**Product:** compact air cylinder with a tool plate that cannot turn, 20 mm bore, 60 mm stroke

**Who needs it and why**
- We sell automation parts from a catalogue to small machine builders and workshops.
- They push, lift and clamp, or carry a small gripper that must stay upright. Adding a separate guide costs them space and setting-up time.

**Goals**
- 5,000 a year. A middle-priced product: cost matters, but leaks and returns cost more.
- Stops itself at both ends, with nothing to adjust.

**Performance**
- Double acting, 1.5 to 10 bar filtered air, 15 bar proof pressure.
- Moves a steady 132 N load outward at 6 bar.
- Carries 1 kg, taken at the tool face, at 0.6 m/s in any attitude, and stops it with up to 10 bar behind it.
- Free turning of the tool: at most 0.5° either way when new.
- Holds 0.3 N m of tool torque at full stroke.
- −20 to +80 °C.

**Size and mass**
- Section within 40 mm square, everything included.
- At most 125 mm long over all when retracted.
- At most 350 g.

**Must fit**
- ISO 21287: body 97 mm long; M5 mounting threads on a 22 mm square, four at the rear and at least two in front; a 9 mm H9 rear centring recess; 9 mm seats for centring sleeves at the mounting threads.
- M4 bolts must also pass right through from the front.
- M5 air ports, both on the top face.
- Tools: two M4 threads and two 4 mm H8 dowel holes on the corners of a 12 mm square.
- The customer's magnetic switches, in T-slots on the left, right and bottom: mouth 5.5 mm, 6.9 mm wide inside, floor 11.75 mm from the bore's axis.

**Open**
- Processes and suppliers.

The designer's answer:

**What the brief asks of the structure**

1. **Forces.** A 20 mm piston has 314 mm², so it pushes 188 N at 6 bar and 314 N at 10 bar. A moving load gets 70 percent of the push: 0.7 × 188 = 132 N. A 10 mm rod leaves 236 mm², or 141 N inward at 6 bar.

2. **The blow.** With 1 kg of tool and about 0.12 kg of moving parts, each end takes ½ × 1.12 × 0.6² = 0.2 J, with up to 314 N still pushing. This sizes the stops and most joints.

**Keeping the tool upright inside the section**

3. **Two guide rods beside the piston rod.** Flats 9 mm across on a 10 mm rod are 4.4 mm wide, so they act only 2.2 mm from the axis. A side play of 0.045 mm would then turn the tool by 1.2°, and the rod would be hard to seal. An outside slide would have only 40 − 35.5 = 4.5 mm of room. I put two 6 mm rods on one diagonal of the 22 mm square, each 15.6 mm off the axis. The same play gives 0.17°.

4. **Guide rod strength.** 0.3 N m puts 0.3 / 0.0311 = 9.6 N on each rod. At full stroke that is 9.6 × 72 / 14 mm³ = about 50 MPa at the spanner flats, the weakest section. Stainless 303 carries it, as it yields at 190 MPa or more even when soft.

5. **Three rods that don't bind.** The guide rods stand in 1.5 mm deep pockets in the yoke's back, which centre and clock it. The piston rod's screw passes a 6.6 mm hole, so that rod finds its own place and is tightened last.

**One corner, several jobs**

6. **Hollow cover screws.** The standard wants M5 threads where the cover screws also belong. Screws outside the square would widen the body, and tie rods would fill the corners that the guide rods need. So the cover screws are M8 × 1 outside and M5 inside. The barrel's four corner channels are 7 mm wide, the tapping size for M8 × 1, and a 6 mm guide rod runs free in them.

7. **Two screws at each cover.** In front they take the diagonal without guide rods; behind, they take the guide rods' channels, which breathe through them. The other rear corners are tapped M5 in the cover, 9.9 mm long. They lie in line with the front screws, so M4 bolts pass right through. Each port sits 2.6 mm off centre, away from the screw in its upper corner.

**Sharing out 13 mm**

8. **Length budget.** A 97 mm body less two 12 mm covers leaves a 73 mm barrel, and 13 mm beside the stroke. Two spigots of 2.2 mm, two stop travels of 1.1 mm and a 6.4 mm piston rim use it all. Air cushions with spears and throttles find no room.

9. **Elastic stops.** A polyurethane ring of 55 Shore D, 16.3 × 13 × 3 mm, sits in each cover. At an assumed modulus of 150 MPa its stiffness is 150 × 76 / 3 = 3.8 kN/mm. It gives 0.42 mm with a peak of 1.6 kN. At 80 °C, with 60 MPa, it gives about 0.76 mm. Metal would meet at 1.1 mm. The yoke stands 5.5 mm off the body, so the piston always lands first.

10. **Piston in two pieces.** A whole magnet ring can't enter a groove. Core and cap therefore shut the magnet and an acetal guide ring between them, on the rod's M6 stud. The nut's 5 N m gives 5 / (0.2 × 0.006) = 4.2 kN. An estimated 2.3 kN remains after settling and at −20 °C, against a 1.3 kN pull at the front stop, worked out for 20 °C. The cold pull is still to be worked out, from the stop ring's modulus at −20 °C; if it passes 2.3 kN, the ring or the nut's joint must change before release.

**Carrying 1 kg on a short bearing base**

11. **Side load.** At full stroke the piston's guide ring and the rod bush are 12.4 mm apart, and the tool face is 81 mm ahead of the bush. With no help from the guide rods, the ring carries 9.8 × 81 / 12.4 = 64 N, or 2 MPa. The 10 × 12 × 7 bush carries 74 N, about 1 MPa. The price is sag: (0.035 + 0.045) × 81 / 12.4 = 0.5 mm from play with a nominal guide ring and the loosest bush, plus 0.045 mm in the bush.

12. **Air ways.** The rear port opens into the room round the piston nut. The front port feeds the rod side through a 1.5 mm drilling beside the bush. At 0.6 m/s the air there runs at 236 × 0.6 / 1.77 = 80 m/s, a velocity head of ½ × 8.3 × 80² Pa = 0.27 bar at 6 bar. Whether 1 kg reaches 0.6 m/s is to be tested.

**Materials and processes at 5,000 a year**

13. **Barrel:** extruded 6063-T6, because slots, channels and a void that saves mass come free along its length. It is faced, bored, tapped, honed and hard anodised. At 15 bar the thinnest wall, 1.2 mm at the bore's mouth beside a thread, sees 1.5 × 10.3 / 1.2 = 13 MPa, where 6063-T6 yields at 170 MPa or more.

14. **Covers and yoke:** slices of one solid 6061-T6 profile, machined and anodised. Die castings would need tools and risk pores beside the seals.

15. **Rods and piston:** turned. The rods are 303, ground to 9.97 and 5.97 mm. Core and cap are 6061-T6. The guide ring is turned because its wall sets the piston's play.

16. **Cover screws:** 20,000 a year justify cold heading in 23MnB4, with rolled outer threads, tempered to class 8.8. The stop rings are moulded.

17. **Bought:** wrapped PTFE-lined bushes, polyurethane rod and piston seals, O-rings, magnet, nut, and the low-head yoke screws.

**Hoses and switches**

Two hoses go to the top face. There are no cables inside. The T-slots run through yoke, covers and barrel, so switches slide in from either end.

**Assembly**

1. Fit seal, O-ring, rod, magnet, cap with guide ring, and nut to the piston core. Tighten to 5 N m against a spanner on the rod's flats.
2. Grease the bore and push the piston in through a tapered sleeve.
3. Press the three bushes into the front cover; add its rod seal, and a stop ring and an O-ring to each cover.
4. Lay barrel and covers in a nest whose key runs through the bottom slots. Fit each cover and its two screws at 5 N m.
5. Set the guide rods in the yoke, screws finger tight, and slide them in.
6. With the rod fully in, tighten the guide screws to 1.5 N m, then the centre screw to 6 N m.
7. Test for leaks and at 15 bar.

For service, the yoke and either cover come off with their screws.

**Check against the brief**

- Bore, stroke, body length, ports, mounting, tool and switch interfaces: met, as drawn: 20, 60 and 97 mm; M5 ports on top; M5 threads on a 22 mm square with 9 mm sleeve seats, and a 9 mm H9 rear recess; M4 and 4 mm H8 on a 12 mm square; slots 5.5 and 6.9 mm wide, floor 11.75 mm off the axis.
- 132 N at 6 bar: to be tested; 188 − 132 = 56 N is left for friction.
- Running at 1.5 bar: to be tested.
- Stops at both ends with nothing to adjust: met.
- 1 kg at 0.6 m/s with 10 bar behind it: to be tested, above all at −20 °C, where the stops are stiffer.
- Free turning: met, 0.17° either way.
- 0.3 N m: met for the torque alone, about 50 MPa; together with 1 kg held sideways, to be tested.
- 15 bar proof: barrel wall met; leakage to be tested.
- −20 to 80 °C: to be tested.
- Section: met, 35.5 mm square.
- Retracted length: met, 110.5 mm.
- Mass: met, 317 g.
- Middle price: not costed; piece prices at 5,000 a year are needed first.

**Trade-offs I accept**

- The guide rods' flats leave 0.5 mm beside the M4 thread. This is the price of holding the rods in the gap behind the yoke.
- The front cover has only 0.65 mm between the air drilling and the bush seat.
- Two screws leave an estimated 2.8 kN on the rear joint after settling and in the cold, against 1.6 kN at a stop at 20 °C. A cold stop hits harder and must be tested. This stays open until its peak is known: above 2.8 kN, the ring must be softer or the screws tighter.
- Mounting bolts in the rear hollow screws slow the channels' breathing. The trapped air is squeezed about 3:1, some 6 N on each rod.
- There is no brake: with plain hoses, a vertical load falls when the air is dumped. This hazard stays open until the catalogue and instructions call for a pilot-operated check valve with a hand vent, in the port whose air bears the weight, wherever such a load is carried. The customer fits it, and opens the vent with the load propped before any work on the cylinder.

design.py (build123d, millimetres) builds the pieces and their assembly, and ends with product, the parts list, where each made piece names the folder of its shop programs. Its other words: bodies: what moves as one, the first standing still; joins: how the copies of a body hold; joints: a tree, each at 0 in the pose drawn; stops: copies that meet at the end of a range; order: each copy with the way it comes from, and how far; show: about six seconds of the product at work; stands: false if it is held, hung or bolted down; mounted: what a wall, door or bench holds; yearly: how many are made in a year; spec: the ratings, loads, sizes and flows of such a product; drives: what moves each axis; tools: tool points with their payload; tolerances: datums, sizes and fits that matter, by piece.

FILE: design.py
"""Guided compact air cylinder after ISO 21287: 20 bore, 60 stroke, yoke plate on two guide rods."""

import math

from build123d import *


# Each piece is built along its own z, with the port side at +y.

# Main sizes
BORE = 20
STROKE = 60
SIDE = 35.5  # across yoke and covers
BODY_L = 37 + STROKE
COVER_T = 12
BARREL_L = BODY_L - 2 * COVER_T
YOKE_T = 8
YOKE_GAP = 5.5  # behind the yoke, rod in
MOUNT_PITCH = 22  # ISO 21287 mounting square
RUN_FIT = 0.03  # off each shaft that runs or slips in a bore of nominal size
LEAD_IN = 0.3
BREAK = 0.1  # at the mouths of plain holes
PITCH = {4: 0.7, 5: 0.8, 6: 1, 8: 1}  # M8 is the fine thread M8 x 1
CORE = {d: round(d - p, 1) for d, p in PITCH.items()}  # tap drills
POINT = math.tan(math.radians(20))  # length of a 140 degree drill point for each mm of radius
# Fits of the finished, coated bores
BORE_FIT, BUSH_SEAT_FIT, DOWEL_FIT, PILOT_FIT, SEAL_FIT = "H8", "H7", "H8", "H9", "H10"

# Outline shared by yoke, covers and barrel
FLANK_R = 12.5  # the sides lean in above and below the mounting holes
FLANK_ANGLE = 28
CORNER_R = 1
BARREL_INSET = 0.25  # the covers stand proud of the barrel
COVER_EDGE = 0.2
YOKE_EDGE = 0.15
# T-slot for 8 mm series proximity switches
SLOT_ANGLES = (0, 180, 270)
SLOT_MOUTH = 5.5
SLOT_W = 6.9
SLOT_FLOOR = SIDE / 2 - 6
SLOT_LIP = SIDE / 2 - 2.35
SLOT_FLOOR_R = 0.8
SLOT_R = 0.4
SLOT_LIP_R = 0.25

# Places on the mounting square, seen from the front
MOUNTS = [(x * MOUNT_PITCH / 2, y * MOUNT_PITCH / 2) for x, y in ((1, 1), (-1, 1), (-1, -1), (1, -1))]
GUIDES = MOUNTS[0::2]
FRONT_MOUNTS = MOUNTS[1::2]
# The same square, seen from the rear
REAR_SCREWS = MOUNTS[1::2]  # as in front, on the diagonal that is clear of the port
REAR_THREADS = MOUNTS[0::2]  # tapped in the rear cover itself

# Cover screw: hollow, with the ISO 21287 mounting thread inside
MOUNT_THREAD = 5
CENTRING_D = 9  # H9 in the rear face
SLEEVE_SEAT_D = CENTRING_D + 0.03  # F9 over each mounting thread, for a centring sleeve
SLEEVE_SEAT_BAND = 0.017  # each way, within 9 F9
CENTRING_DEPTH = 2.1
SCREW_HEAD_D = 10.5
SCREW_HEAD_H = 7
SCREW_EDGE = 0.2
SOCKET_AF = 7.1  # twelve points, for a 7 mm key
SOCKET_MOUTH_D = 8.4  # a cone leads the key in between the teeth
SOCKET_MOUTH_DEPTH = CENTRING_DEPTH + 0.4
SOCKET_TEETH_DEPTH = 4.6
SOCKET_FLOOR_D = 7.3
SOCKET_DEPTH = 5
MOUNT_MOUTH_Z = SCREW_HEAD_H - SOCKET_DEPTH - (SOCKET_FLOOR_D - MOUNT_THREAD) / 2 * POINT  # the socket's floor slopes down to the thread
SCREW_THREAD = 8
SCREW_L = 15
SCREW_NECK = 2  # unthreaded under the head
SCREW_TIP = 0.6
SCREW_SEAT_D = 11
SCREW_SEAT_DEPTH = SCREW_HEAD_H + 0.1
SCREW_HOLE_D = 8.5

# Barrel
BARREL_THREAD_L = 13  # with the tap's lead
BORE_LEAD_L = 0.5  # lead-in for the seals
BORE_LEAD_ANGLE = 30
PROFILE_WALL = 1.6  # round the void under the top face
VOID_R = 0.8

# Covers
SPIGOT_D = BORE - 0.04
SPIGOT_L = 2.2
SPIGOT_EDGE = 0.2
CORD = 1  # of all O-rings
GLAND_DEPTH = 0.78 * CORD
GLAND_W = 1.3 * CORD
GLAND_FROM = 0.2  # from the cover's face
COVER_RING_ID = 18
ROOM_D = 13  # air room inside the cushion
NUT_ROOM_END = 7.5  # from the rear cover's inner face
PORT_THREAD = 5  # M5 air port
PORT_FROM_END = 6
PORT_Z = COVER_T - PORT_FROM_END
PORT_OFFSET = 2.6
PORT_MOUTH_D = 5.3
PORT_THREAD_L = 4.5 + 2.5 * PITCH[PORT_THREAD]  # the full thread of ISO 16030 and the tap's lead
PORT_DRILL_L = PORT_THREAD_L + 1.5
DUCT_D = 2  # down from each port
REAR_DUCT_L = 13
FEED_D = 1.5  # beside the rod bush to the front chamber
FEED_RADIUS = 7.4
FEED_Y = math.sqrt(FEED_RADIUS**2 - PORT_OFFSET**2)
FEED_ANGLE = math.degrees(math.atan2(FEED_Y, PORT_OFFSET))
FRONT_DUCT_L = SIDE / 2 - FEED_Y + 0.4
NOTCH_D = 4  # leads the feed out under the cushion
NOTCH_RADIUS = 6
NOTCH_DEPTH = 1.2
WIPER_HOLE_D = 12.2
WIPER_LIP_T = 0.8
ROD_SEAL_D = 14
ROD_SEAL_GROOVE_W = 3
ROD_LAND_D = 10.6  # between seal and bush
ROD_LAND_T = 0.6
GUIDE_LIP_D = 6.6
GUIDE_LIP_T = 1.5

# Cushion ring of 55 Shore D polyurethane, 3.8 kN/mm at 20 C and 1.5 kN/mm at 80 C.
# Under 0.2 J and the push of 10 bar it gives 0.42 with a peak of 1.6 kN, or 0.76 when hot, so metal never meets metal.
CUSHION_D = 16.3
CUSHION_T = 3
CUSHION_TRAVEL = 1.1  # from the piston to the spigot as the cushion is touched
CUSHION_BEAD_D = 17  # snaps behind the seat's lip
CUSHION_BEAD_T = 0.7
CUSHION_GROOVES = 4  # so that air gets behind the piston
CUSHION_GROOVE_W = 1.5
CUSHION_GROOVE_DEPTH = 0.5
CUSHION_SEAT_D = CUSHION_D + 0.1
UNDERCUT_D = CUSHION_BEAD_D + 0.1
UNDERCUT_W = CUSHION_BEAD_T + 0.1
BOSS_D = 15.8  # a solid boss on each side of the piston enters the cushion's seat and takes the blow
CORE_BOSS_L = 0.9
CAP_BOSS_L = 2
FRONT_FLOOR, REAR_FLOOR = (CUSHION_T + boss - SPIGOT_L - CUSHION_TRAVEL for boss in (CORE_BOSS_L, CAP_BOSS_L))  # of the seats in the covers

# Wrapped bushes after ISO 3547. Pressed into their H7 seats, they leave 0.015 to 0.09 of play on the rods.
BUSH_WALL = 1
BUSH_OVERSIZE = 0.04  # as sold, outside and inside; the seat closes the bush
BUSH_LEAD_L = 0.6
BUSH_JOINT = 0.15
ROD_BUSH_L = 7
GUIDE_BUSH_L = 10
SEAL_GROOVE_Z = COVER_T - WIPER_LIP_T - ROD_SEAL_GROOVE_W  # in the front cover
ROD_BUSH_Z = SEAL_GROOVE_Z - ROD_LAND_T - ROD_BUSH_L
GUIDE_BUSH_Z = COVER_T - GUIDE_LIP_T - GUIDE_BUSH_L

# Piston
PISTON_L = BARREL_L - STROKE - 2 * (SPIGOT_L + CUSHION_TRAVEL)  # at its rim
PISTON_D = 19.5
PISTON_LAND = 0.8  # on each side of the seal
PISTON_GROOVE_D = 14
PISTON_GROOVE_W = 2.5
PISTON_GROOVE_R = 0.4
PISTON_GROOVE_Z = CORE_BOSS_L + PISTON_LAND
PISTON_SEAL_W = 2.25
SEAL_SQUEEZE = 0.4
MAGNET_D, MAGNET_ID, MAGNET_T = 16, 10, 1.5
MAGNET_PLAY = 0.2  # on each diameter and on the thickness
CORE_RIM_L = PISTON_GROOVE_Z + PISTON_GROOVE_W + PISTON_LAND
CORE_L = CORE_RIM_L + MAGNET_T + MAGNET_PLAY
CAP_RIM_D = 17.8
CAP_RIM_L = 1.5  # clear of the core, so that the hub takes the nut's load
CAP_LAND = 0.6  # keeps the guide ring in
CAP_L = CAP_BOSS_L + CAP_LAND + CAP_RIM_L
CLAMP_L = CORE_BOSS_L + PISTON_L + CAP_BOSS_L  # from the rod's shoulder to the nut
CAP_FLOOR_T = CLAMP_L - CORE_L
GUIDE_RING_W = 1.6
GUIDE_RING_D = BORE - 0.05  # the split ring fills its gap to 0.035, and so bears before the rod can cock in its bush
GUIDE_RING_ID = CAP_RIM_D + 0.02
GUIDE_RING_GAP = 1
NUT_AF, NUT_T = 10, 5.2  # ISO 4032 M6

# Piston rod and guide rods
ROD_D = 10
ROD_L = YOKE_GAP + BODY_L - COVER_T - SPIGOT_L - CUSHION_TRAVEL - PISTON_L - CORE_BOSS_L
ROD_THREAD = 6  # inside at the front, outside at the rear
ROD_THREAD_L = 14
ROD_DRILL_L = 17
ROD_LEAD_L = 0.6  # lead-in for the rod seal
ROD_AF = 9
FLATS_L = 4  # for a spanner, on all three rods
ROD_GLAND_D = ROD_THREAD + 2 * GLAND_DEPTH  # in the piston's core
STUD_L = CLAMP_L + 7
STUD_THREAD_L = 8.5
STUD_TIP = 0.6
GUIDE_D = 6
GUIDE_L = STROKE + 20  # fills its bush when out, and stops 1.9 short of the rear screw when in
GUIDE_AF = 5
GUIDE_FLATS_FROM = 2  # from the front end, which stays round for its pocket in the yoke
GUIDE_THREAD = 4
GUIDE_THREAD_L = 10
GUIDE_DRILL_L = 12.5
GUIDE_TAIL = 0.6  # lead-in for the bush

# Yoke plate and its screws
ACCESS_D = 8
TOOL_PITCH = 12
TOOL_THREAD = 4  # M4, right through; its crests leave 3.3 open, but it is drawn at the major diameter
DOWEL_D = 4  # H8, for ISO 8734 pins
TOOL_THREADS = [(s * TOOL_PITCH / 2, s * TOOL_PITCH / 2) for s in (1, -1)]
DOWELS = [(-x, y) for x, y in TOOL_THREADS]
CENTRE_SEAT_D = 11
CENTRE_MOUTH_D = 11.7
CENTRE_SEAT_DEPTH = 4.5  # leaves a web of 3.5 for the blows at both ends of the stroke
CENTRE_SEAT_R = 0.5
CENTRE_HOLE_D = 6.6  # lets the piston rod find its own place, so that three parallel rods don't bind
GUIDE_SEAT_D = 8
GUIDE_SEAT_DEPTH = 3.8
GUIDE_HOLE_D = 4.3
GUIDE_POCKET_DEPTH = 1.5  # the guide rods' ends stand in the yoke's back, and so centre and clock it
CENTRE_SCREW_L, GUIDE_SCREW_L = 12, 10
CENTRE_SCREW = dict(d=ROD_THREAD, length=CENTRE_SCREW_L, head_d=10, head_h=4, edge=0.5, key=5, key_depth=2.5)  # DIN 6912, drawn without the key's pilot hole
GUIDE_SCREW = dict(d=GUIDE_THREAD, length=GUIDE_SCREW_L, head_d=7, head_h=2.8, edge=0.3, key=2.5, key_depth=2.3, pointed=True)  # DIN 7984

UP = (Align.CENTER, Align.CENTER, Align.MIN)
DOWN = (Align.CENTER, Align.CENTER, Align.MAX)


def outline_corners(inset=0):
    """Corners (x, y, radius) of the outline with its three sensor slots, anticlockwise."""
    half, lean = SIDE / 2 - inset, math.radians(FLANK_ANGLE)
    knee = MOUNT_PITCH / 2 + (FLANK_R - inset) * math.tan(lean / 2)
    flank = [(half, knee, FLANK_R - inset), (half - (half - knee) * math.tan(lean), half, CORNER_R)]
    slot = [(SLOT_FLOOR, SLOT_W / 2, SLOT_FLOOR_R), (SLOT_LIP, SLOT_W / 2, SLOT_R), (SLOT_LIP, SLOT_MOUTH / 2, SLOT_LIP_R), (half, SLOT_MOUTH / 2, SLOT_R)]
    corners = [(sx * x, sy * y, r) for x, y, r in flank for sx in (1, -1) for sy in (1, -1)]
    order = [math.atan2(y, x) % math.tau for x, y, _ in corners]
    for angle in map(math.radians, SLOT_ANGLES):
        c, s = round(math.cos(angle)), round(math.sin(angle))
        for x, y, r in [(x, -y, r) for x, y, r in slot[::-1]] + slot:
            corners.append((c * x - s * y, s * x + c * y, r))
            order.append(angle)
    return [corner for _, corner in sorted(zip(order, corners), key=lambda pair: pair[0])]


def outline(inset=0):
    corners = outline_corners(inset)
    with BuildSketch() as section:
        Polygon(*[(x, y) for x, y, _ in corners], align=None)
        for x, y, r in corners:
            fillet(section.vertices().sort_by_distance((x, y, 0))[0], r)
    return section.sketch


def barrel_void():
    """The hollow between bore, top face and the two upper channels."""
    top = SIDE / 2 - BARREL_INSET - PROFILE_WALL
    with BuildSketch() as void:
        with Locations((0, top)):
            Rectangle(MOUNT_PITCH, top - MOUNT_PITCH / 2 + PROFILE_WALL, align=(Align.CENTER, Align.MAX))
        Circle(SLOT_FLOOR, mode=Mode.SUBTRACT)
        with Locations(MOUNTS[:2]):
            Circle(SCREW_THREAD / 2 + PROFILE_WALL, mode=Mode.SUBTRACT)
        fillet(void.vertices(), VOID_R)
    return void.sketch


def half_section(*points):
    """The half section of a round piece through (diameter, z) points."""
    with BuildSketch(Plane.XZ) as section:
        with BuildLine():
            Polyline(*[(d / 2, z) for d, z in points], close=True)
        make_face()
    return section.sketch


def rims(part, d, z):
    """The circular edges of that diameter at that height."""
    return part.edges().filter_by(GeomType.CIRCLE).filter_by(lambda e: abs(2 * e.radius - d) < 1e-3 and abs(e.arc_center.Z - z) < 1e-3)


def drilling(d, depth):
    """What a drill takes out below z = 0, with its point."""
    with BuildPart() as hole:
        revolve(half_section((0, 0), (d, 0), (d, -depth), (0, -depth - d / 2 * POINT)), axis=Axis.Z)
    return hole.part


def tapped_end(d, thread_l, drill_l, z):
    """Half section of a blind thread in a rod's end at z, with countersink and drill point."""
    return half_section((0, z), (d + 2 * BREAK, z), (d, z - BREAK), (d, z - thread_l), (CORE[d], z - thread_l), (CORE[d], z - drill_l), (0, z - drill_l - CORE[d] / 2 * POINT))


def spanner_flats(across, z):
    """What two flats take off a rod below z."""
    with BuildPart() as cuts:
        with Locations((0, 0, z)):
            with PolarLocations(across / 2, 2):
                Box(across, across, FLATS_L, align=(Align.MIN, Align.CENTER, Align.MAX))
    return cuts.part


def make_barrel():
    with BuildPart() as barrel:
        extrude(outline(BARREL_INSET), amount=BARREL_L)
        extrude(barrel_void(), amount=BARREL_L, mode=Mode.SUBTRACT)
        Cylinder(BORE / 2, BARREL_L, align=UP, mode=Mode.SUBTRACT)
        with Locations(MOUNTS):
            Cylinder(CORE[SCREW_THREAD] / 2, BARREL_L, align=UP, mode=Mode.SUBTRACT)
        mouth = BORE / 2 + BORE_LEAD_L * math.tan(math.radians(BORE_LEAD_ANGLE))
        for end in (Plane.XY.offset(BARREL_L), Plane.XY.rotated((0, 180, 0))):  # both ends alike
            with Locations(end):
                Cone(BORE / 2, mouth, BORE_LEAD_L, align=DOWN, mode=Mode.SUBTRACT)
                with Locations(MOUNTS):
                    CounterSinkHole(SCREW_THREAD / 2, SCREW_THREAD / 2 + BREAK, BARREL_THREAD_L, 90)
    return barrel.part


def cover_blank(screws, floor, duct_l):
    """What both covers share. z = 0 is the face on the barrel; the spigot points to -z."""
    gland_d = BORE - 2 * GLAND_DEPTH
    with BuildPart() as cover:
        extrude(outline(), amount=COVER_T)
        chamfer(cover.edges().group_by(Axis.Z)[0] + cover.edges().group_by(Axis.Z)[-1], COVER_EDGE)
        # spigot with its O-ring groove and the cushion's seat
        Cylinder(SPIGOT_D / 2, SPIGOT_L, align=DOWN)
        revolve(half_section((gland_d, -GLAND_FROM), (BORE, -GLAND_FROM), (BORE, -GLAND_FROM - GLAND_W), (gland_d, -GLAND_FROM - GLAND_W)), axis=Axis.Z, mode=Mode.SUBTRACT)
        revolve(half_section((0, -SPIGOT_L), (CUSHION_SEAT_D, -SPIGOT_L), (CUSHION_SEAT_D, floor - UNDERCUT_W), (UNDERCUT_D, floor - UNDERCUT_W), (UNDERCUT_D, floor), (0, floor)),
                axis=Axis.Z, mode=Mode.SUBTRACT)
        chamfer(rims(cover, SPIGOT_D, -SPIGOT_L), SPIGOT_EDGE)
        chamfer(rims(cover, CUSHION_SEAT_D, -SPIGOT_L), LEAD_IN)
        # seats of the cover screws
        with Locations([(x, y, COVER_T) for x, y in screws]):
            CounterBoreHole(SCREW_HOLE_D / 2, SCREW_SEAT_D / 2, SCREW_SEAT_DEPTH, COVER_T)
        chamfer(rims(cover, SCREW_SEAT_D, COVER_T), LEAD_IN)
        # M5 port and its duct
        with Locations(Plane((PORT_OFFSET, SIDE / 2, PORT_Z), z_dir=(0, 1, 0))):
            CounterSinkHole(PORT_THREAD / 2, PORT_MOUTH_D / 2, PORT_THREAD_L, 90)
            add(drilling(CORE[PORT_THREAD], PORT_DRILL_L), mode=Mode.SUBTRACT)
            add(drilling(DUCT_D, duct_l), mode=Mode.SUBTRACT)
    return cover.part


def make_front_cover():
    rod_seat_d, guide_seat_d = ROD_D + 2 * BUSH_WALL, GUIDE_D + 2 * BUSH_WALL
    land, lip = SEAL_GROOVE_Z - ROD_LAND_T, COVER_T - WIPER_LIP_T
    with BuildPart() as cover:
        add(cover_blank(FRONT_MOUNTS, FRONT_FLOOR, FRONT_DUCT_L))
        # seat of the rod bush, land, seal groove and wiper opening
        revolve(half_section((0, FRONT_FLOOR), (rod_seat_d, FRONT_FLOOR), (rod_seat_d, land), (ROD_LAND_D, land), (ROD_LAND_D, SEAL_GROOVE_Z), (ROD_SEAL_D, SEAL_GROOVE_Z),
                             (ROD_SEAL_D, lip), (WIPER_HOLE_D, lip), (WIPER_HOLE_D, COVER_T), (0, COVER_T)), axis=Axis.Z, mode=Mode.SUBTRACT)
        # seats of the guide bushes
        with Locations(GUIDES):
            Cylinder(guide_seat_d / 2, COVER_T - GUIDE_LIP_T, align=UP, mode=Mode.SUBTRACT)
            Cylinder(GUIDE_LIP_D / 2, COVER_T, align=UP, mode=Mode.SUBTRACT)
        chamfer(rims(cover, rod_seat_d, FRONT_FLOOR) + rims(cover, guide_seat_d, 0) + rims(cover, GUIDE_LIP_D, COVER_T), LEAD_IN)
        chamfer(rims(cover, WIPER_HOLE_D, COVER_T), BREAK)
        # air feed from the port's duct, and the notch that leads it under the cushion
        with Locations(Plane((PORT_OFFSET, FEED_Y, FRONT_FLOOR), z_dir=(0, 0, -1))):
            add(drilling(FEED_D, PORT_Z - FRONT_FLOOR), mode=Mode.SUBTRACT)
        with BuildSketch(Plane.XY.offset(FRONT_FLOOR)):
            with PolarLocations(NOTCH_RADIUS, 1, FEED_ANGLE):
                Circle(NOTCH_D / 2)
        extrude(amount=NOTCH_DEPTH, mode=Mode.SUBTRACT)
    return cover.part


def make_rear_cover():
    with BuildPart() as cover:
        add(cover_blank(REAR_SCREWS, REAR_FLOOR, REAR_DUCT_L))
        Cylinder(ROOM_D / 2, NUT_ROOM_END, align=UP, mode=Mode.SUBTRACT)
        with Locations((0, 0, COVER_T)):  # ISO 21287 centring recess
            Hole(CENTRING_D / 2, CENTRING_DEPTH)
        with Locations([(x, y, COVER_T) for x, y in REAR_THREADS]):  # ISO 21287 mounting threads with their sleeve seats
            CounterBoreHole(MOUNT_THREAD / 2, SLEEVE_SEAT_D / 2, CENTRING_DEPTH, COVER_T)
        chamfer(rims(cover, CENTRING_D, COVER_T) + rims(cover, SLEEVE_SEAT_D, COVER_T), LEAD_IN)
    return cover.part


def socket_section():
    with BuildSketch() as star:
        for turn in (0, 30):
            RegularPolygon(SOCKET_AF / 2, 6, major_radius=False, rotation=turn)
    return star.sketch


def make_cover_screw():
    with BuildPart() as screw:
        Cylinder(SCREW_HEAD_D / 2, SCREW_HEAD_H, align=UP)
        Cylinder(SCREW_THREAD / 2, SCREW_L, align=DOWN)
        with Locations((0, 0, SCREW_HEAD_H)):
            Hole(SLEEVE_SEAT_D / 2, CENTRING_DEPTH)
            add(drilling(SOCKET_FLOOR_D, SOCKET_DEPTH), mode=Mode.SUBTRACT)
            Hole(MOUNT_THREAD / 2, SCREW_HEAD_H + SCREW_L)
        with Locations((0, 0, SCREW_HEAD_H - CENTRING_DEPTH)):
            Cone(SOCKET_FLOOR_D / 2, SOCKET_MOUTH_D / 2, SOCKET_MOUTH_DEPTH - CENTRING_DEPTH, align=DOWN, mode=Mode.SUBTRACT)
        extrude(Plane.XY.offset(SCREW_HEAD_H) * socket_section(), amount=-SOCKET_TEETH_DEPTH, mode=Mode.SUBTRACT)
        chamfer(rims(screw, SLEEVE_SEAT_D, SCREW_HEAD_H), BREAK)
        chamfer(rims(screw, SCREW_HEAD_D, SCREW_HEAD_H), SCREW_EDGE)
        chamfer(rims(screw, SCREW_THREAD, -SCREW_L), SCREW_TIP)
    return screw.part


def make_yoke_plate():
    with BuildPart() as yoke:
        extrude(outline(), amount=YOKE_T)
        chamfer(yoke.edges().group_by(Axis.Z)[0] + yoke.edges().group_by(Axis.Z)[-1], YOKE_EDGE)
        with Locations((0, 0, YOKE_T)):
            CounterBoreHole(CENTRE_HOLE_D / 2, CENTRE_SEAT_D / 2, CENTRE_SEAT_DEPTH, YOKE_T)
            with Locations(GUIDES):
                CounterBoreHole(GUIDE_HOLE_D / 2, GUIDE_SEAT_D / 2, GUIDE_SEAT_DEPTH, YOKE_T)
            with Locations(FRONT_MOUNTS):
                Hole(ACCESS_D / 2, YOKE_T)
            with Locations(DOWELS):
                CounterSinkHole(DOWEL_D / 2, DOWEL_D / 2 + BREAK, YOKE_T, 90)
            with Locations(TOOL_THREADS):
                Hole(TOOL_THREAD / 2, YOKE_T)
        with Locations(GUIDES):
            Cylinder(GUIDE_D / 2, GUIDE_POCKET_DEPTH, align=UP, mode=Mode.SUBTRACT)
        chamfer(rims(yoke, GUIDE_D, 0), LEAD_IN)
        fillet(rims(yoke, CENTRE_SEAT_D, YOKE_T - CENTRE_SEAT_DEPTH), CENTRE_SEAT_R)
        chamfer(rims(yoke, CENTRE_SEAT_D, YOKE_T), (CENTRE_MOUTH_D - CENTRE_SEAT_D) / 2)
        chamfer(rims(yoke, ACCESS_D, YOKE_T) + rims(yoke, ACCESS_D, 0), BREAK)
    return yoke.part


def make_piston_rod():
    """z = 0 is the shoulder for the piston."""
    d, stud_d = ROD_D - RUN_FIT, ROD_THREAD - RUN_FIT
    with BuildPart() as rod:
        revolve(half_section((0, -STUD_L), (stud_d - 2 * STUD_TIP, -STUD_L), (stud_d, STUD_TIP - STUD_L), (stud_d, 0), (d - 2 * BREAK, 0), (d, BREAK),
                             (d, ROD_L - ROD_LEAD_L), (d - 2 * LEAD_IN, ROD_L), (0, ROD_L)), axis=Axis.Z)
        revolve(tapped_end(ROD_THREAD, ROD_THREAD_L, ROD_DRILL_L, ROD_L), axis=Axis.Z, mode=Mode.SUBTRACT)
        add(spanner_flats(ROD_AF, ROD_L), mode=Mode.SUBTRACT)
    return rod.part


def make_guide_rod():
    """z = 0 is the tail."""
    d = GUIDE_D - RUN_FIT
    with BuildPart() as rod:
        revolve(half_section((0, 0), (d - 2 * LEAD_IN, 0), (d, GUIDE_TAIL), (d, GUIDE_L - BREAK), (d - 2 * BREAK, GUIDE_L), (0, GUIDE_L)), axis=Axis.Z)
        revolve(tapped_end(GUIDE_THREAD, GUIDE_THREAD_L, GUIDE_DRILL_L, GUIDE_L), axis=Axis.Z, mode=Mode.SUBTRACT)
        add(spanner_flats(GUIDE_AF, GUIDE_L - GUIDE_FLATS_FROM), mode=Mode.SUBTRACT)
    return rod.part


def make_piston_core():
    """z = 0 lies on the rod's shoulder; the hub for the magnet points to +z."""
    hub_d, wall = MAGNET_ID - MAGNET_PLAY, PISTON_GROOVE_Z + PISTON_GROOVE_W
    with BuildPart() as core:
        Cylinder(BOSS_D / 2, CORE_BOSS_L, align=UP)
        with Locations((0, 0, CORE_BOSS_L)):
            Cylinder(PISTON_D / 2, CORE_RIM_L - CORE_BOSS_L, align=UP)
        Cylinder(hub_d / 2, CORE_L, align=UP)
        revolve(half_section((PISTON_GROOVE_D, PISTON_GROOVE_Z), (BORE, PISTON_GROOVE_Z), (BORE, wall), (PISTON_GROOVE_D, wall)), axis=Axis.Z, mode=Mode.SUBTRACT)
        fillet(rims(core, PISTON_GROOVE_D, PISTON_GROOVE_Z) + rims(core, PISTON_GROOVE_D, wall), PISTON_GROOVE_R)
        Cylinder(ROD_THREAD / 2, CORE_L, align=UP, mode=Mode.SUBTRACT)
        Cylinder(ROD_GLAND_D / 2, GLAND_W, align=UP, mode=Mode.SUBTRACT)
        Cone(ROD_GLAND_D / 2 + BREAK, ROD_GLAND_D / 2, LEAD_IN, align=UP, mode=Mode.SUBTRACT)  # a steep lead-in leaves 28 mm2 for the rod's shoulder
        chamfer(rims(core, PISTON_D, CORE_BOSS_L) + rims(core, hub_d, CORE_L), LEAD_IN)
        chamfer(rims(core, BOSS_D, 0), BREAK)
    return core.part


def make_piston_cap():
    """z = 0 lies under the nut; the rim round the magnet points to +z."""
    pocket_d = MAGNET_D + MAGNET_PLAY
    with BuildPart() as cap:
        Cylinder(BOSS_D / 2, CAP_BOSS_L, align=UP)
        with Locations((0, 0, CAP_BOSS_L)):
            Cylinder(PISTON_D / 2, CAP_LAND, align=UP)
            Cylinder(CAP_RIM_D / 2, CAP_LAND + CAP_RIM_L, align=UP)
        chamfer(rims(cap, BOSS_D, CAP_BOSS_L), LEAD_IN)  # fills the boss's root
        with Locations((0, 0, CAP_L)):
            CounterBoreHole(ROD_THREAD / 2, pocket_d / 2, CAP_L - CAP_FLOOR_T, CAP_L)
        chamfer(rims(cap, CAP_RIM_D, CAP_L) + rims(cap, pocket_d, CAP_L) + rims(cap, ROD_THREAD, CAP_FLOOR_T), LEAD_IN)
    return cap.part


def make_guide_ring():
    with BuildPart() as ring:
        with BuildSketch():
            Circle(GUIDE_RING_D / 2)
            Circle(GUIDE_RING_ID / 2, mode=Mode.SUBTRACT)
            Rectangle(BORE, GUIDE_RING_GAP, align=(Align.MIN, Align.CENTER), mode=Mode.SUBTRACT)  # room to grow when warm
        extrude(amount=GUIDE_RING_W)
    return ring.part


def make_cushion_ring():
    """z = 0 meets the piston; the bead lies on the seat's floor."""
    with BuildPart() as ring:
        Cylinder(CUSHION_D / 2, CUSHION_T, align=UP)
        with Locations((0, 0, CUSHION_T)):
            Cylinder(CUSHION_BEAD_D / 2, CUSHION_BEAD_T, align=DOWN)
        Cylinder(ROOM_D / 2, CUSHION_T, align=UP, mode=Mode.SUBTRACT)
        with BuildSketch():
            with PolarLocations((ROOM_D + CUSHION_D) / 4, CUSHION_GROOVES):
                Rectangle(CUSHION_D - ROOM_D, CUSHION_GROOVE_W)
        extrude(amount=CUSHION_GROOVE_DEPTH, mode=Mode.SUBTRACT)
    return ring.part


def make_rod_seal():
    """Drawn free. The U opens to the pressure at z = 0; the wiper lip points to +z."""
    inner, outer, heel = ROD_D, ROD_SEAL_D, ROD_SEAL_GROOVE_W
    middle, tip = (inner + outer) / 2, heel + WIPER_LIP_T
    with BuildPart() as seal:
        revolve(half_section((middle - 0.3, 1.4), (inner + 0.9, 0.2), (inner, 0.2), (inner - 0.5, 0.7), (inner + 0.3, 2), (inner + 0.3, heel), (inner - 0.3, tip), (inner + 0.6, tip),
                             (WIPER_HOLE_D - 0.2, heel + 0.2), (WIPER_HOLE_D - 0.2, heel), (outer, heel), (outer, 2), (outer + 0.5, 0.7), (outer, 0.2), (outer - 0.9, 0.2), (middle + 0.3, 1.4)), axis=Axis.Z)
    return seal.part


def make_piston_seal():
    """Drawn free, about its middle plane: a waisted ring with one round sealing bead."""
    half, base, crown = PISTON_SEAL_W / 2, PISTON_GROOVE_D / 2, BORE / 2 + SEAL_SQUEEZE
    with BuildPart() as seal:
        with BuildSketch(Plane.XZ):
            with Locations((crown - half, 0)):
                Circle(half)
            with Locations((base, 0)):
                Rectangle(half, PISTON_SEAL_W, align=(Align.MIN, Align.CENTER))
                Rectangle(crown - half - base, 1.2 * half, align=(Align.MIN, Align.CENTER))
        revolve(axis=Axis.Z)
        fillet(rims(seal, PISTON_GROOVE_D, -half) + rims(seal, PISTON_GROOVE_D, half), PISTON_GROOVE_R)
    return seal.part


def o_ring(bore):
    with BuildPart() as ring:
        Torus((bore + CORD) / 2, CORD / 2)
    return ring.part


def wrapped_bush(shaft, length):
    """Drawn free, with its joint open."""
    bore = shaft + BUSH_OVERSIZE
    d = bore + 2 * BUSH_WALL
    with BuildPart() as bush:
        Cylinder(d / 2, length, align=UP)
        chamfer(bush.edges().filter_by(GeomType.CIRCLE), BUSH_LEAD_L, BUSH_LEAD_L * POINT, reference=bush.faces().filter_by(GeomType.CYLINDER)[0])
        Cylinder(bore / 2, length, align=UP, mode=Mode.SUBTRACT)
        chamfer(rims(bush, bore, 0) + rims(bush, bore, length), 0.2 * BUSH_WALL)
        Box(BUSH_JOINT, d, length, align=(Align.CENTER, Align.MAX, Align.MIN), mode=Mode.SUBTRACT)
    return bush.part


def make_magnet_ring():
    with BuildPart() as magnet:
        Cylinder(MAGNET_D / 2, MAGNET_T, align=UP)
        Cylinder(MAGNET_ID / 2, MAGNET_T, align=UP, mode=Mode.SUBTRACT)
        chamfer(magnet.edges().filter_by(GeomType.CIRCLE), BREAK)
    return magnet.part


def make_piston_nut():
    corners = NUT_AF / math.cos(math.radians(30))
    with BuildPart() as nut:
        with BuildSketch():
            RegularPolygon(NUT_AF / 2, 6, major_radius=False)
        extrude(amount=NUT_T)
        revolve(half_section((ROD_THREAD, 0), (NUT_AF - 0.1, 0), (corners + 0.1, 0.6), (corners + 0.1, NUT_T - 0.6), (NUT_AF - 0.1, NUT_T), (ROD_THREAD, NUT_T)), axis=Axis.Z, mode=Mode.INTERSECT)
    return nut.part


def socket_screw(d, length, head_d, head_h, edge, key, key_depth, pointed=False):
    with BuildPart() as screw:
        Cylinder(head_d / 2, head_h, align=UP)
        Cylinder(d / 2, length, align=DOWN)
        fillet(rims(screw, head_d, head_h), edge)
        chamfer(rims(screw, d, -length), 0.1 * d)
        with BuildSketch(Plane.XY.offset(head_h)):
            RegularPolygon(key / 2, 6, major_radius=False)
        extrude(amount=-key_depth, mode=Mode.SUBTRACT)
        if pointed:  # the socket ends in a cone
            with Locations((0, 0, head_h)):
                add(drilling(key - BREAK, key_depth), mode=Mode.SUBTRACT)
    return screw.part


# The bore runs along y, AXIS_Z over the floor; y = 0 is the body's front face. Rod in.
AXIS_Z = SIDE / 2
REAR_Y = BODY_L - COVER_T
PISTON_Y = ROD_L - YOKE_GAP
NUT_Y = PISTON_Y + CLAMP_L
YOKE_FACE_Y = -YOKE_GAP - YOKE_T
FRONT, BACK = [0, -1, 0], [0, 1, 0]


def forward(y):
    """A place on the axis, with the piece's z to the front."""
    return Location((0, y, AXIS_Z), (90, 0, 0))


def rearward(y):
    """A place on the axis, with the piece's z to the rear."""
    return Location((0, y, AXIS_Z), (90, 180, 0))


def thread(male, d, start, end):
    return {"male": male, "d": d, "pitch": PITCH[d], "from": list(start), "to": list(end)}


def fit(d, z, size, centre=(0, 0), **more):
    """A toleranced round face of that diameter, at that height. size: an ISO fit, or plus and minus so much."""
    return {"at": [centre[0] - d / 2, centre[1], z], "size": size if isinstance(size, str) else [-size, size], **more}


def level(d, z, place):
    """A toleranced flat face at that height, by a point on that diameter."""
    return {"at": [-d / 2, 0, z], "place": place}


def drawing(*features, datums=()):
    return {"general": "ISO 2768-mK", "features": list(features)} | ({"datums": [list(point) for point in datums]} if datums else {})


def cover_drawing(floor, *features):
    """Both covers seat on the barrel's end and centre by their spigot."""
    land = GLAND_FROM + GLAND_W + SPIGOT_EDGE
    return drawing(fit(SPIGOT_D, -land, 0.015), fit(BORE - 2 * GLAND_DEPTH, -GLAND_FROM - GLAND_W / 2, 0.02, ra=1.6),
                   fit(CUSHION_SEAT_D, floor - CUSHION_T / 2, 0.05), fit(UNDERCUT_D, floor - UNDERCUT_W / 2, 0.05), level(COVER_RING_ID, -SPIGOT_L, 0.05), level(BOSS_D, floor, 0.05),
                   *features, datums=[(0, SLOT_LIP, 0), (-SPIGOT_D / 2, 0, -land)])

if __name__ == "__main__":
    front, rear, yoke = forward(COVER_T), rearward(REAR_Y), forward(-YOKE_GAP)
    cover_screw, cushion, cover_ring = make_cover_screw(), make_cushion_ring(), o_ring(COVER_RING_ID)
    guide_rod, guide_bush, guide_screw = make_guide_rod(), wrapped_bush(GUIDE_D, GUIDE_BUSH_L), socket_screw(**GUIDE_SCREW)
    screw_seat = COVER_T - SCREW_SEAT_DEPTH
    assembly = Compound(children=[
        forward(REAR_Y) * make_barrel(),  # Barrel-1
        front * make_front_cover(),  # Front cover-1
        rear * make_rear_cover(),  # Rear cover-1
        *[front * Pos(x, y, screw_seat) * cover_screw for x, y in FRONT_MOUNTS],  # Cover screw
        *[rear * Pos(x, y, screw_seat) * cover_screw for x, y in REAR_SCREWS],  # Cover screw
        *[cover * Pos(0, 0, -GLAND_FROM - GLAND_W / 2) * cover_ring for cover in (front, rear)],  # Cover O-ring
        *[cover * Pos(0, 0, floor - CUSHION_T) * cushion for cover, floor in ((front, FRONT_FLOOR), (rear, REAR_FLOOR))],  # Cushion ring
        front * Pos(0, 0, ROD_BUSH_Z) * wrapped_bush(ROD_D, ROD_BUSH_L),  # Rod bush-1
        *[front * Pos(x, y, GUIDE_BUSH_Z) * guide_bush for x, y in GUIDES],  # Guide bush
        front * Pos(0, 0, SEAL_GROOVE_Z) * make_rod_seal(),  # Rod seal-1
        forward(PISTON_Y) * make_piston_rod(),  # Piston rod-1
        rearward(PISTON_Y) * make_piston_core(),  # Piston core-1
        rearward(PISTON_Y + GLAND_W / 2) * o_ring(ROD_THREAD),  # Rod O-ring-1
        rearward(PISTON_Y + PISTON_GROOVE_Z + PISTON_GROOVE_W / 2) * make_piston_seal(),  # Piston seal-1
        forward(PISTON_Y + CORE_L) * make_magnet_ring(),  # Magnet ring-1
        forward(NUT_Y - CAP_BOSS_L - CAP_LAND) * make_guide_ring(),  # Guide ring-1
        forward(NUT_Y) * make_piston_cap(),  # Piston cap-1
        rearward(NUT_Y) * make_piston_nut(),  # Piston nut-1
        yoke * make_yoke_plate(),  # Yoke plate-1
        *[yoke * Pos(x, y, GUIDE_POCKET_DEPTH - GUIDE_L) * guide_rod for x, y in GUIDES],  # Guide rod
        yoke * Pos(0, 0, YOKE_T - CENTRE_SEAT_DEPTH) * socket_screw(**CENTRE_SCREW),  # Centre screw-1
        *[yoke * Pos(x, y, YOKE_T - GUIDE_SEAT_DEPTH) * Rot(0, 0, 30) * guide_screw for x, y in GUIDES],  # Guide screw
    ])

PORT = thread(False, PORT_THREAD, (PORT_OFFSET, SIDE / 2, PORT_Z), (PORT_OFFSET, SIDE / 2 - PORT_THREAD_L, PORT_Z))
BUSH_MATERIAL = "mild steel strip with sintered bronze and PTFE lining"
RATED_BAR, MOST_BAR, PROOF_BAR = 6, 10, 15
LOAD_SHARE = 0.7  # of the push, for a moving load
PUSH_PER_BAR = 0.1 * math.pi * BORE**2 / 4

product = {
    "name": "Guided compact pneumatic cylinder, 20 mm bore, 60 mm stroke",
    "yearly": 5000,
    "pieces": {
        "Barrel": {"folder": "barrel", "material": "aluminium 6063-T6", "finish": "anodised aluminium",
                   "threads": [thread(False, SCREW_THREAD, (x, y, z), (x, y, z + way * BARREL_THREAD_L)) for x, y in MOUNTS for z, way in ((0, 1), (BARREL_L, -1))]},
        "Front cover": {"folder": "front_cover", "material": "aluminium 6061-T6", "finish": "anodised aluminium", "threads": [PORT]},
        "Rear cover": {"folder": "rear_cover", "material": "aluminium 6061-T6", "finish": "anodised aluminium",
                       "threads": [PORT, *[thread(False, MOUNT_THREAD, (x, y, COVER_T - CENTRING_DEPTH), (x, y, 0)) for x, y in REAR_THREADS]]},
        "Cover screw": {"folder": "cover_screw", "material": "bolt steel 23MnB4", "finish": "zinc steel",
                        "threads": [thread(True, SCREW_THREAD, (0, 0, -SCREW_NECK), (0, 0, -SCREW_L)), thread(False, MOUNT_THREAD, (0, 0, MOUNT_MOUTH_Z), (0, 0, -SCREW_L))]},
        "Yoke plate": {"folder": "yoke_plate", "material": "aluminium 6061-T6", "finish": "anodised aluminium",
                       "threads": [thread(False, TOOL_THREAD, (x, y, YOKE_T), (x, y, 0)) for x, y in TOOL_THREADS]},
        "Piston rod": {"folder": "piston_rod", "material": "stainless steel 303", "finish": "stainless steel",
                       "threads": [thread(False, ROD_THREAD, (0, 0, ROD_L), (0, 0, ROD_L - ROD_THREAD_L)), thread(True, ROD_THREAD, (0, 0, -STUD_L), (0, 0, STUD_THREAD_L - STUD_L))]},
        "Guide rod": {"folder": "guide_rod", "material": "stainless steel 303", "finish": "stainless steel",
                      "threads": [thread(False, GUIDE_THREAD, (0, 0, GUIDE_L), (0, 0, GUIDE_L - GUIDE_THREAD_L))]},
        "Piston core": {"folder": "piston_core", "material": "aluminium 6061-T6", "finish": "aluminium"},
        "Piston cap": {"folder": "piston_cap", "material": "aluminium 6061-T6", "finish": "aluminium"},
        "Guide ring": {"folder": "guide_ring", "material": "acetal (POM)", "finish": "white plastic"},
        "Cushion ring": {"folder": "cushion_ring", "material": "TPU", "finish": "#d8c48a plastic"},
        "Rod seal": {"bought": "pneumatic rod seal with wiper 10 x 14 x 3.6, polyurethane u-cup, 16 bar", "material": "TPU", "finish": "black rubber", "grams": 0.2},
        "Piston seal": {"bought": "pneumatic piston seal 20 x 14 x 2.25, double-acting, polyurethane, 16 bar", "material": "TPU", "finish": "blue rubber", "grams": 0.4},
        "Cover O-ring": {"bought": f"ORING {COVER_RING_ID}x{CORD}", "material": "rubber NBR"},
        "Rod O-ring": {"bought": f"ORING {ROD_THREAD}x{CORD}", "material": "rubber NBR"},
        "Rod bush": {"bought": "wrapped composite bush 10 x 12 x 7", "material": BUSH_MATERIAL, "finish": "tin-plated steel", "grams": 1.8},
        "Guide bush": {"bought": "wrapped composite bush 6 x 8 x 10", "material": BUSH_MATERIAL, "finish": "tin-plated steel", "grams": 1.65},
        "Magnet ring": {"bought": "ring magnet 16 x 10 x 1.5, magnetised along, bonded neodymium", "material": "neodymium magnet", "finish": "dark grey plastic", "grams": 1.1},
        "Piston nut": {"bought": "ISO4032 M6, thread lock"},
        "Centre screw": {"bought": "low head socket cap screw DIN 6912 M6x12, 8.8, thread lock", "material": "steel", "finish": "zinc steel", "grams": 4.1,
                         "threads": [thread(True, ROD_THREAD, (0, 0, 0), (0, 0, -CENTRE_SCREW_L))]},
        "Guide screw": {"bought": "low head socket cap screw DIN 7984 M4x10, 8.8, thread lock", "material": "steel", "finish": "zinc steel", "grams": 1.5,
                        "threads": [thread(True, GUIDE_THREAD, (0, 0, 0), (0, 0, -GUIDE_SCREW_L))]},
    },
    "bodies": {
        "body": ["Barrel-1"],
        "yoke": ["Piston rod-1", "Piston core-1", "Rod O-ring-1", "Piston seal-1", "Magnet ring-1", "Guide ring-1", "Piston cap-1", "Piston nut-1",
                 "Yoke plate-1", "Guide rod-1", "Guide rod-2", "Centre screw-1", "Guide screw-1", "Guide screw-2"],
    },
    "joins": [["Rod bush-1", "Front cover-1", "press"], ["Guide bush-1", "Front cover-1", "press"], ["Guide bush-2", "Front cover-1", "press"],
              ["Cushion ring-1", "Front cover-1", "snap"], ["Cushion ring-2", "Rear cover-1", "snap"]],
    "joints": [{"name": "stroke", "type": "slide", "on": "body", "moves": "yoke", "at": [0, 0, AXIS_Z], "axis": FRONT, "range": [0, STROKE]}],
    "stops": [{"joint": "stroke", "at": 0, "between": ["Piston cap-1", "Cushion ring-2"]},
              {"joint": "stroke", "at": STROKE, "between": ["Piston core-1", "Cushion ring-1"]}],
    # Air is the only supply: the rear port drives the yoke out, the front port in. Valve and switches belong to the user's machine.
    # Rated and peak are the push at 6 and 10 bar; the pull is 141 and 236 N, as the rod takes a quarter of the area
    "drives": [{"joint": "stroke", "by": ["Barrel-1", "Piston core-1"], "rated": round(RATED_BAR * PUSH_PER_BAR), "peak": round(MOST_BAR * PUSH_PER_BAR), "speed": 600, "brake": False}],
    "tools": [{"on": "Yoke plate-1", "at": [0, YOKE_FACE_Y, AXIS_Z], "payload_kg": 1}],
    # The nut and all screws go in with thread lock; bore, rods and seals are greased.
    "order": [
        {"put": ["Barrel-1"]},
        {"group": "piston", "steps": [
            {"put": ["Piston core-1"]},
            {"put": ["Piston seal-1"], "from": FRONT, "travel": 10},  # stretched over a cone into its groove
            {"put": ["Rod O-ring-1"], "from": FRONT, "travel": 10},
            {"put": ["Piston rod-1"], "from": FRONT, "travel": 20},
            {"put": ["Magnet ring-1"], "from": BACK, "travel": 15},
            {"group": "cap", "steps": [{"put": ["Piston cap-1"]}, {"put": ["Guide ring-1"], "from": FRONT, "travel": 10}]},
            {"put": ["@cap"], "from": BACK, "travel": 15},
            # 5 N m, against a spanner on the rod's flats: 4.2 kN, of which 2.3 kN is left after settling and at -20 C, against a pull of 1.3 kN at the stop
            {"put": ["Piston nut-1"], "from": BACK, "travel": 10}]},
        {"put": ["@piston"], "from": BACK, "travel": 100},  # through a tapered sleeve
        {"group": "front end", "steps": [
            {"put": ["Front cover-1"]},
            {"put": ["Rod bush-1", "Guide bush-1", "Guide bush-2"], "from": BACK, "travel": 20},
            {"put": ["Rod seal-1"], "from": FRONT, "travel": 10},  # folded into its groove
            {"put": ["Cushion ring-1", "Cover O-ring-1"], "from": BACK, "travel": 10}]},
        # Barrel and covers lie in a nest whose key runs through their bottom sensor slots: it clocks them until the cover screws are tight.
        {"put": ["@front end"], "from": FRONT, "travel": 30},  # a thimble shields the rod seal from the flats
        {"put": ["Cover screw-1", "Cover screw-2"], "from": FRONT, "travel": 35},  # 5 N m
        {"group": "rear end", "steps": [
            {"put": ["Rear cover-1"]},
            {"put": ["Cushion ring-2", "Cover O-ring-2"], "from": FRONT, "travel": 10}]},
        {"put": ["@rear end"], "from": BACK, "travel": 15},
        {"put": ["Cover screw-3", "Cover screw-4"], "from": BACK, "travel": 30},  # 5 N m
        {"group": "guide", "steps": [
            {"put": ["Yoke plate-1"]},
            {"put": ["Guide rod-1", "Guide rod-2"], "from": BACK, "travel": 10},
            {"put": ["Guide screw-1", "Guide screw-2"], "from": FRONT, "travel": 25}]},  # finger tight
        {"put": ["@guide"], "from": FRONT, "travel": 90},  # right in, so that the bushes line the rods up; then the guide screws get 1.5 N m, against a spanner on each rod's flats
        {"put": ["Centre screw-1"], "from": FRONT, "travel": 25},  # last, with the rod in: 6 N m, against a spanner on the rod's flats
    ],
    "show": [{"move": {"stroke": STROKE}, "seconds": 1.5}, {"move": {"stroke": STROKE}, "seconds": 0.5}, {"move": {"stroke": 0}, "seconds": 1.5},
             {"move": {"stroke": STROKE}, "seconds": 1}, {"move": {"stroke": STROKE}, "seconds": 0.5}, {"move": {"stroke": 0}, "seconds": 1}],
    "tolerances": {  # of the finished pieces, with their coats
        "Barrel": drawing(fit(BORE, BARREL_L / 2, BORE_FIT, ra=0.4), level(BORE + PROFILE_WALL, BARREL_L, 0.05), datums=[(-(BORE + PROFILE_WALL) / 2, 0, 0), (-BORE / 2, 0, BARREL_L / 2)]),
        "Front cover": cover_drawing(FRONT_FLOOR,
                                     fit(ROD_D + 2 * BUSH_WALL, ROD_BUSH_Z + ROD_BUSH_L / 2, BUSH_SEAT_FIT, position=0.02),
                                     *[fit(GUIDE_D + 2 * BUSH_WALL, GUIDE_BUSH_Z + GUIDE_BUSH_L / 2, BUSH_SEAT_FIT, place, position=0.02) for place in GUIDES],
                                     fit(ROD_SEAL_D, SEAL_GROOVE_Z + ROD_SEAL_GROOVE_W / 2, SEAL_FIT, ra=1.6)),
        "Rear cover": cover_drawing(REAR_FLOOR, fit(CENTRING_D, COVER_T - CENTRING_DEPTH / 2, PILOT_FIT, position=0.1),
                                    *[fit(SLEEVE_SEAT_D, COVER_T - CENTRING_DEPTH / 2, SLEEVE_SEAT_BAND, place, position=0.1) for place in REAR_THREADS]),
        "Cover screw": drawing(fit(SLEEVE_SEAT_D, SCREW_HEAD_H - CENTRING_DEPTH / 2, SLEEVE_SEAT_BAND)),
        "Yoke plate": drawing(*[fit(GUIDE_D, GUIDE_POCKET_DEPTH / 2, PILOT_FIT, place, position=0.025) for place in GUIDES],
                              *[fit(DOWEL_D, YOKE_T / 2, DOWEL_FIT, place, position=0.05) for place in DOWELS],
                              datums=[(0, SLOT_LIP, 0), *[(x - GUIDE_D / 2, y, GUIDE_POCKET_DEPTH / 2) for x, y in GUIDES]]),
        "Piston rod": drawing(fit(ROD_D - RUN_FIT, ROD_L / 2, 0.005, ra=0.4), fit(ROD_THREAD - RUN_FIT, -CLAMP_L / 2, 0.01, position=0.03, ra=0.8),  # within 10 f8
                              datums=[(-(ROD_D - RUN_FIT) / 2, 0, ROD_L / 2)]),
        "Guide rod": drawing(fit(GUIDE_D - RUN_FIT, GUIDE_L / 2, 0.005, ra=0.4)),
        "Piston core": drawing(fit(ROD_THREAD, CORE_L / 2, BORE_FIT), fit(ROD_GLAND_D, GLAND_W / 2, 0.02, ra=1.6), fit(PISTON_D, CORE_RIM_L - PISTON_LAND / 2, 0.03),
                               fit(PISTON_GROOVE_D, PISTON_GROOVE_Z + PISTON_GROOVE_W / 2, 0.02, position=0.04, ra=1.6), level(MAGNET_ID - 2, CORE_L, 0.03),
                               datums=[(-MAGNET_ID / 2, 0, 0), (-ROD_THREAD / 2, 0, CORE_L / 2)]),
        "Piston cap": drawing(fit(ROD_THREAD, CAP_FLOOR_T / 2, BORE_FIT), fit(CAP_RIM_D, CAP_L - CAP_RIM_L / 2, 0.01, position=0.02), fit(PISTON_D, CAP_BOSS_L + CAP_LAND / 2, 0.03),
                              level(MAGNET_ID, 0, 0.05), datums=[(-MAGNET_ID / 2, 0, CAP_FLOOR_T), (-ROD_THREAD / 2, 0, CAP_FLOOR_T / 2)]),
        "Guide ring": drawing(fit(GUIDE_RING_D, GUIDE_RING_W / 2, 0.02), fit(GUIDE_RING_ID, GUIDE_RING_W / 2, 0.02)),  # before it is slit: a wall of 1.045 to 1.085
        "Cushion ring": drawing(level(BOSS_D, CUSHION_T, 0.1)),
    },
    "stands": False,
    "mounted": ["Rear cover-1"],  # four M5 bolts, two into the cover and two into its hollow screws, draw this face to the machine; the two front screws serve as well
    "spec": {
        "size": [SIDE, BODY_L - YOKE_FACE_Y, SIDE],
        "grams": 317,
        "celsius": [-20, 80],
        "mates": [["Front cover-1", "M5"], ["Rear cover-1", "M5"], ["Cover screw-3", "M5"], ["Rear cover-1", f"holes {MOUNT_PITCH}"], ["Yoke plate-1", "M4"]],
        "work": [{"drive": "stroke", "by": "fluid", "out": "stroke", "travel": STROKE, "newtons": round(LOAD_SHARE * RATED_BAR * PUSH_PER_BAR), "rated": round(RATED_BAR * PUSH_PER_BAR)}],
        "loads": [{"in": "Barrel-1", "bar": PROOF_BAR}, {"on": "Yoke plate-1", "newtons": round(MOST_BAR * PUSH_PER_BAR), "way": BACK, "at": [0, YOKE_FACE_Y, AXIS_Z]}],
        "flows": [{"of": "air", "bar": MOST_BAR, "in": [-PORT_OFFSET, BODY_L - PORT_FROM_END, SIDE - 1], "out": [0, REAR_Y - STROKE / 2, AXIS_Z], "open": {"stroke": STROKE}, "bore": DUCT_D},
                  {"of": "air", "bar": MOST_BAR, "in": [PORT_OFFSET, PORT_FROM_END, SIDE - 1], "out": [0, COVER_T + STROKE / 2, AXIS_Z + FEED_RADIUS], "open": {"stroke": 0}, "bore": FEED_D}],
    },
}
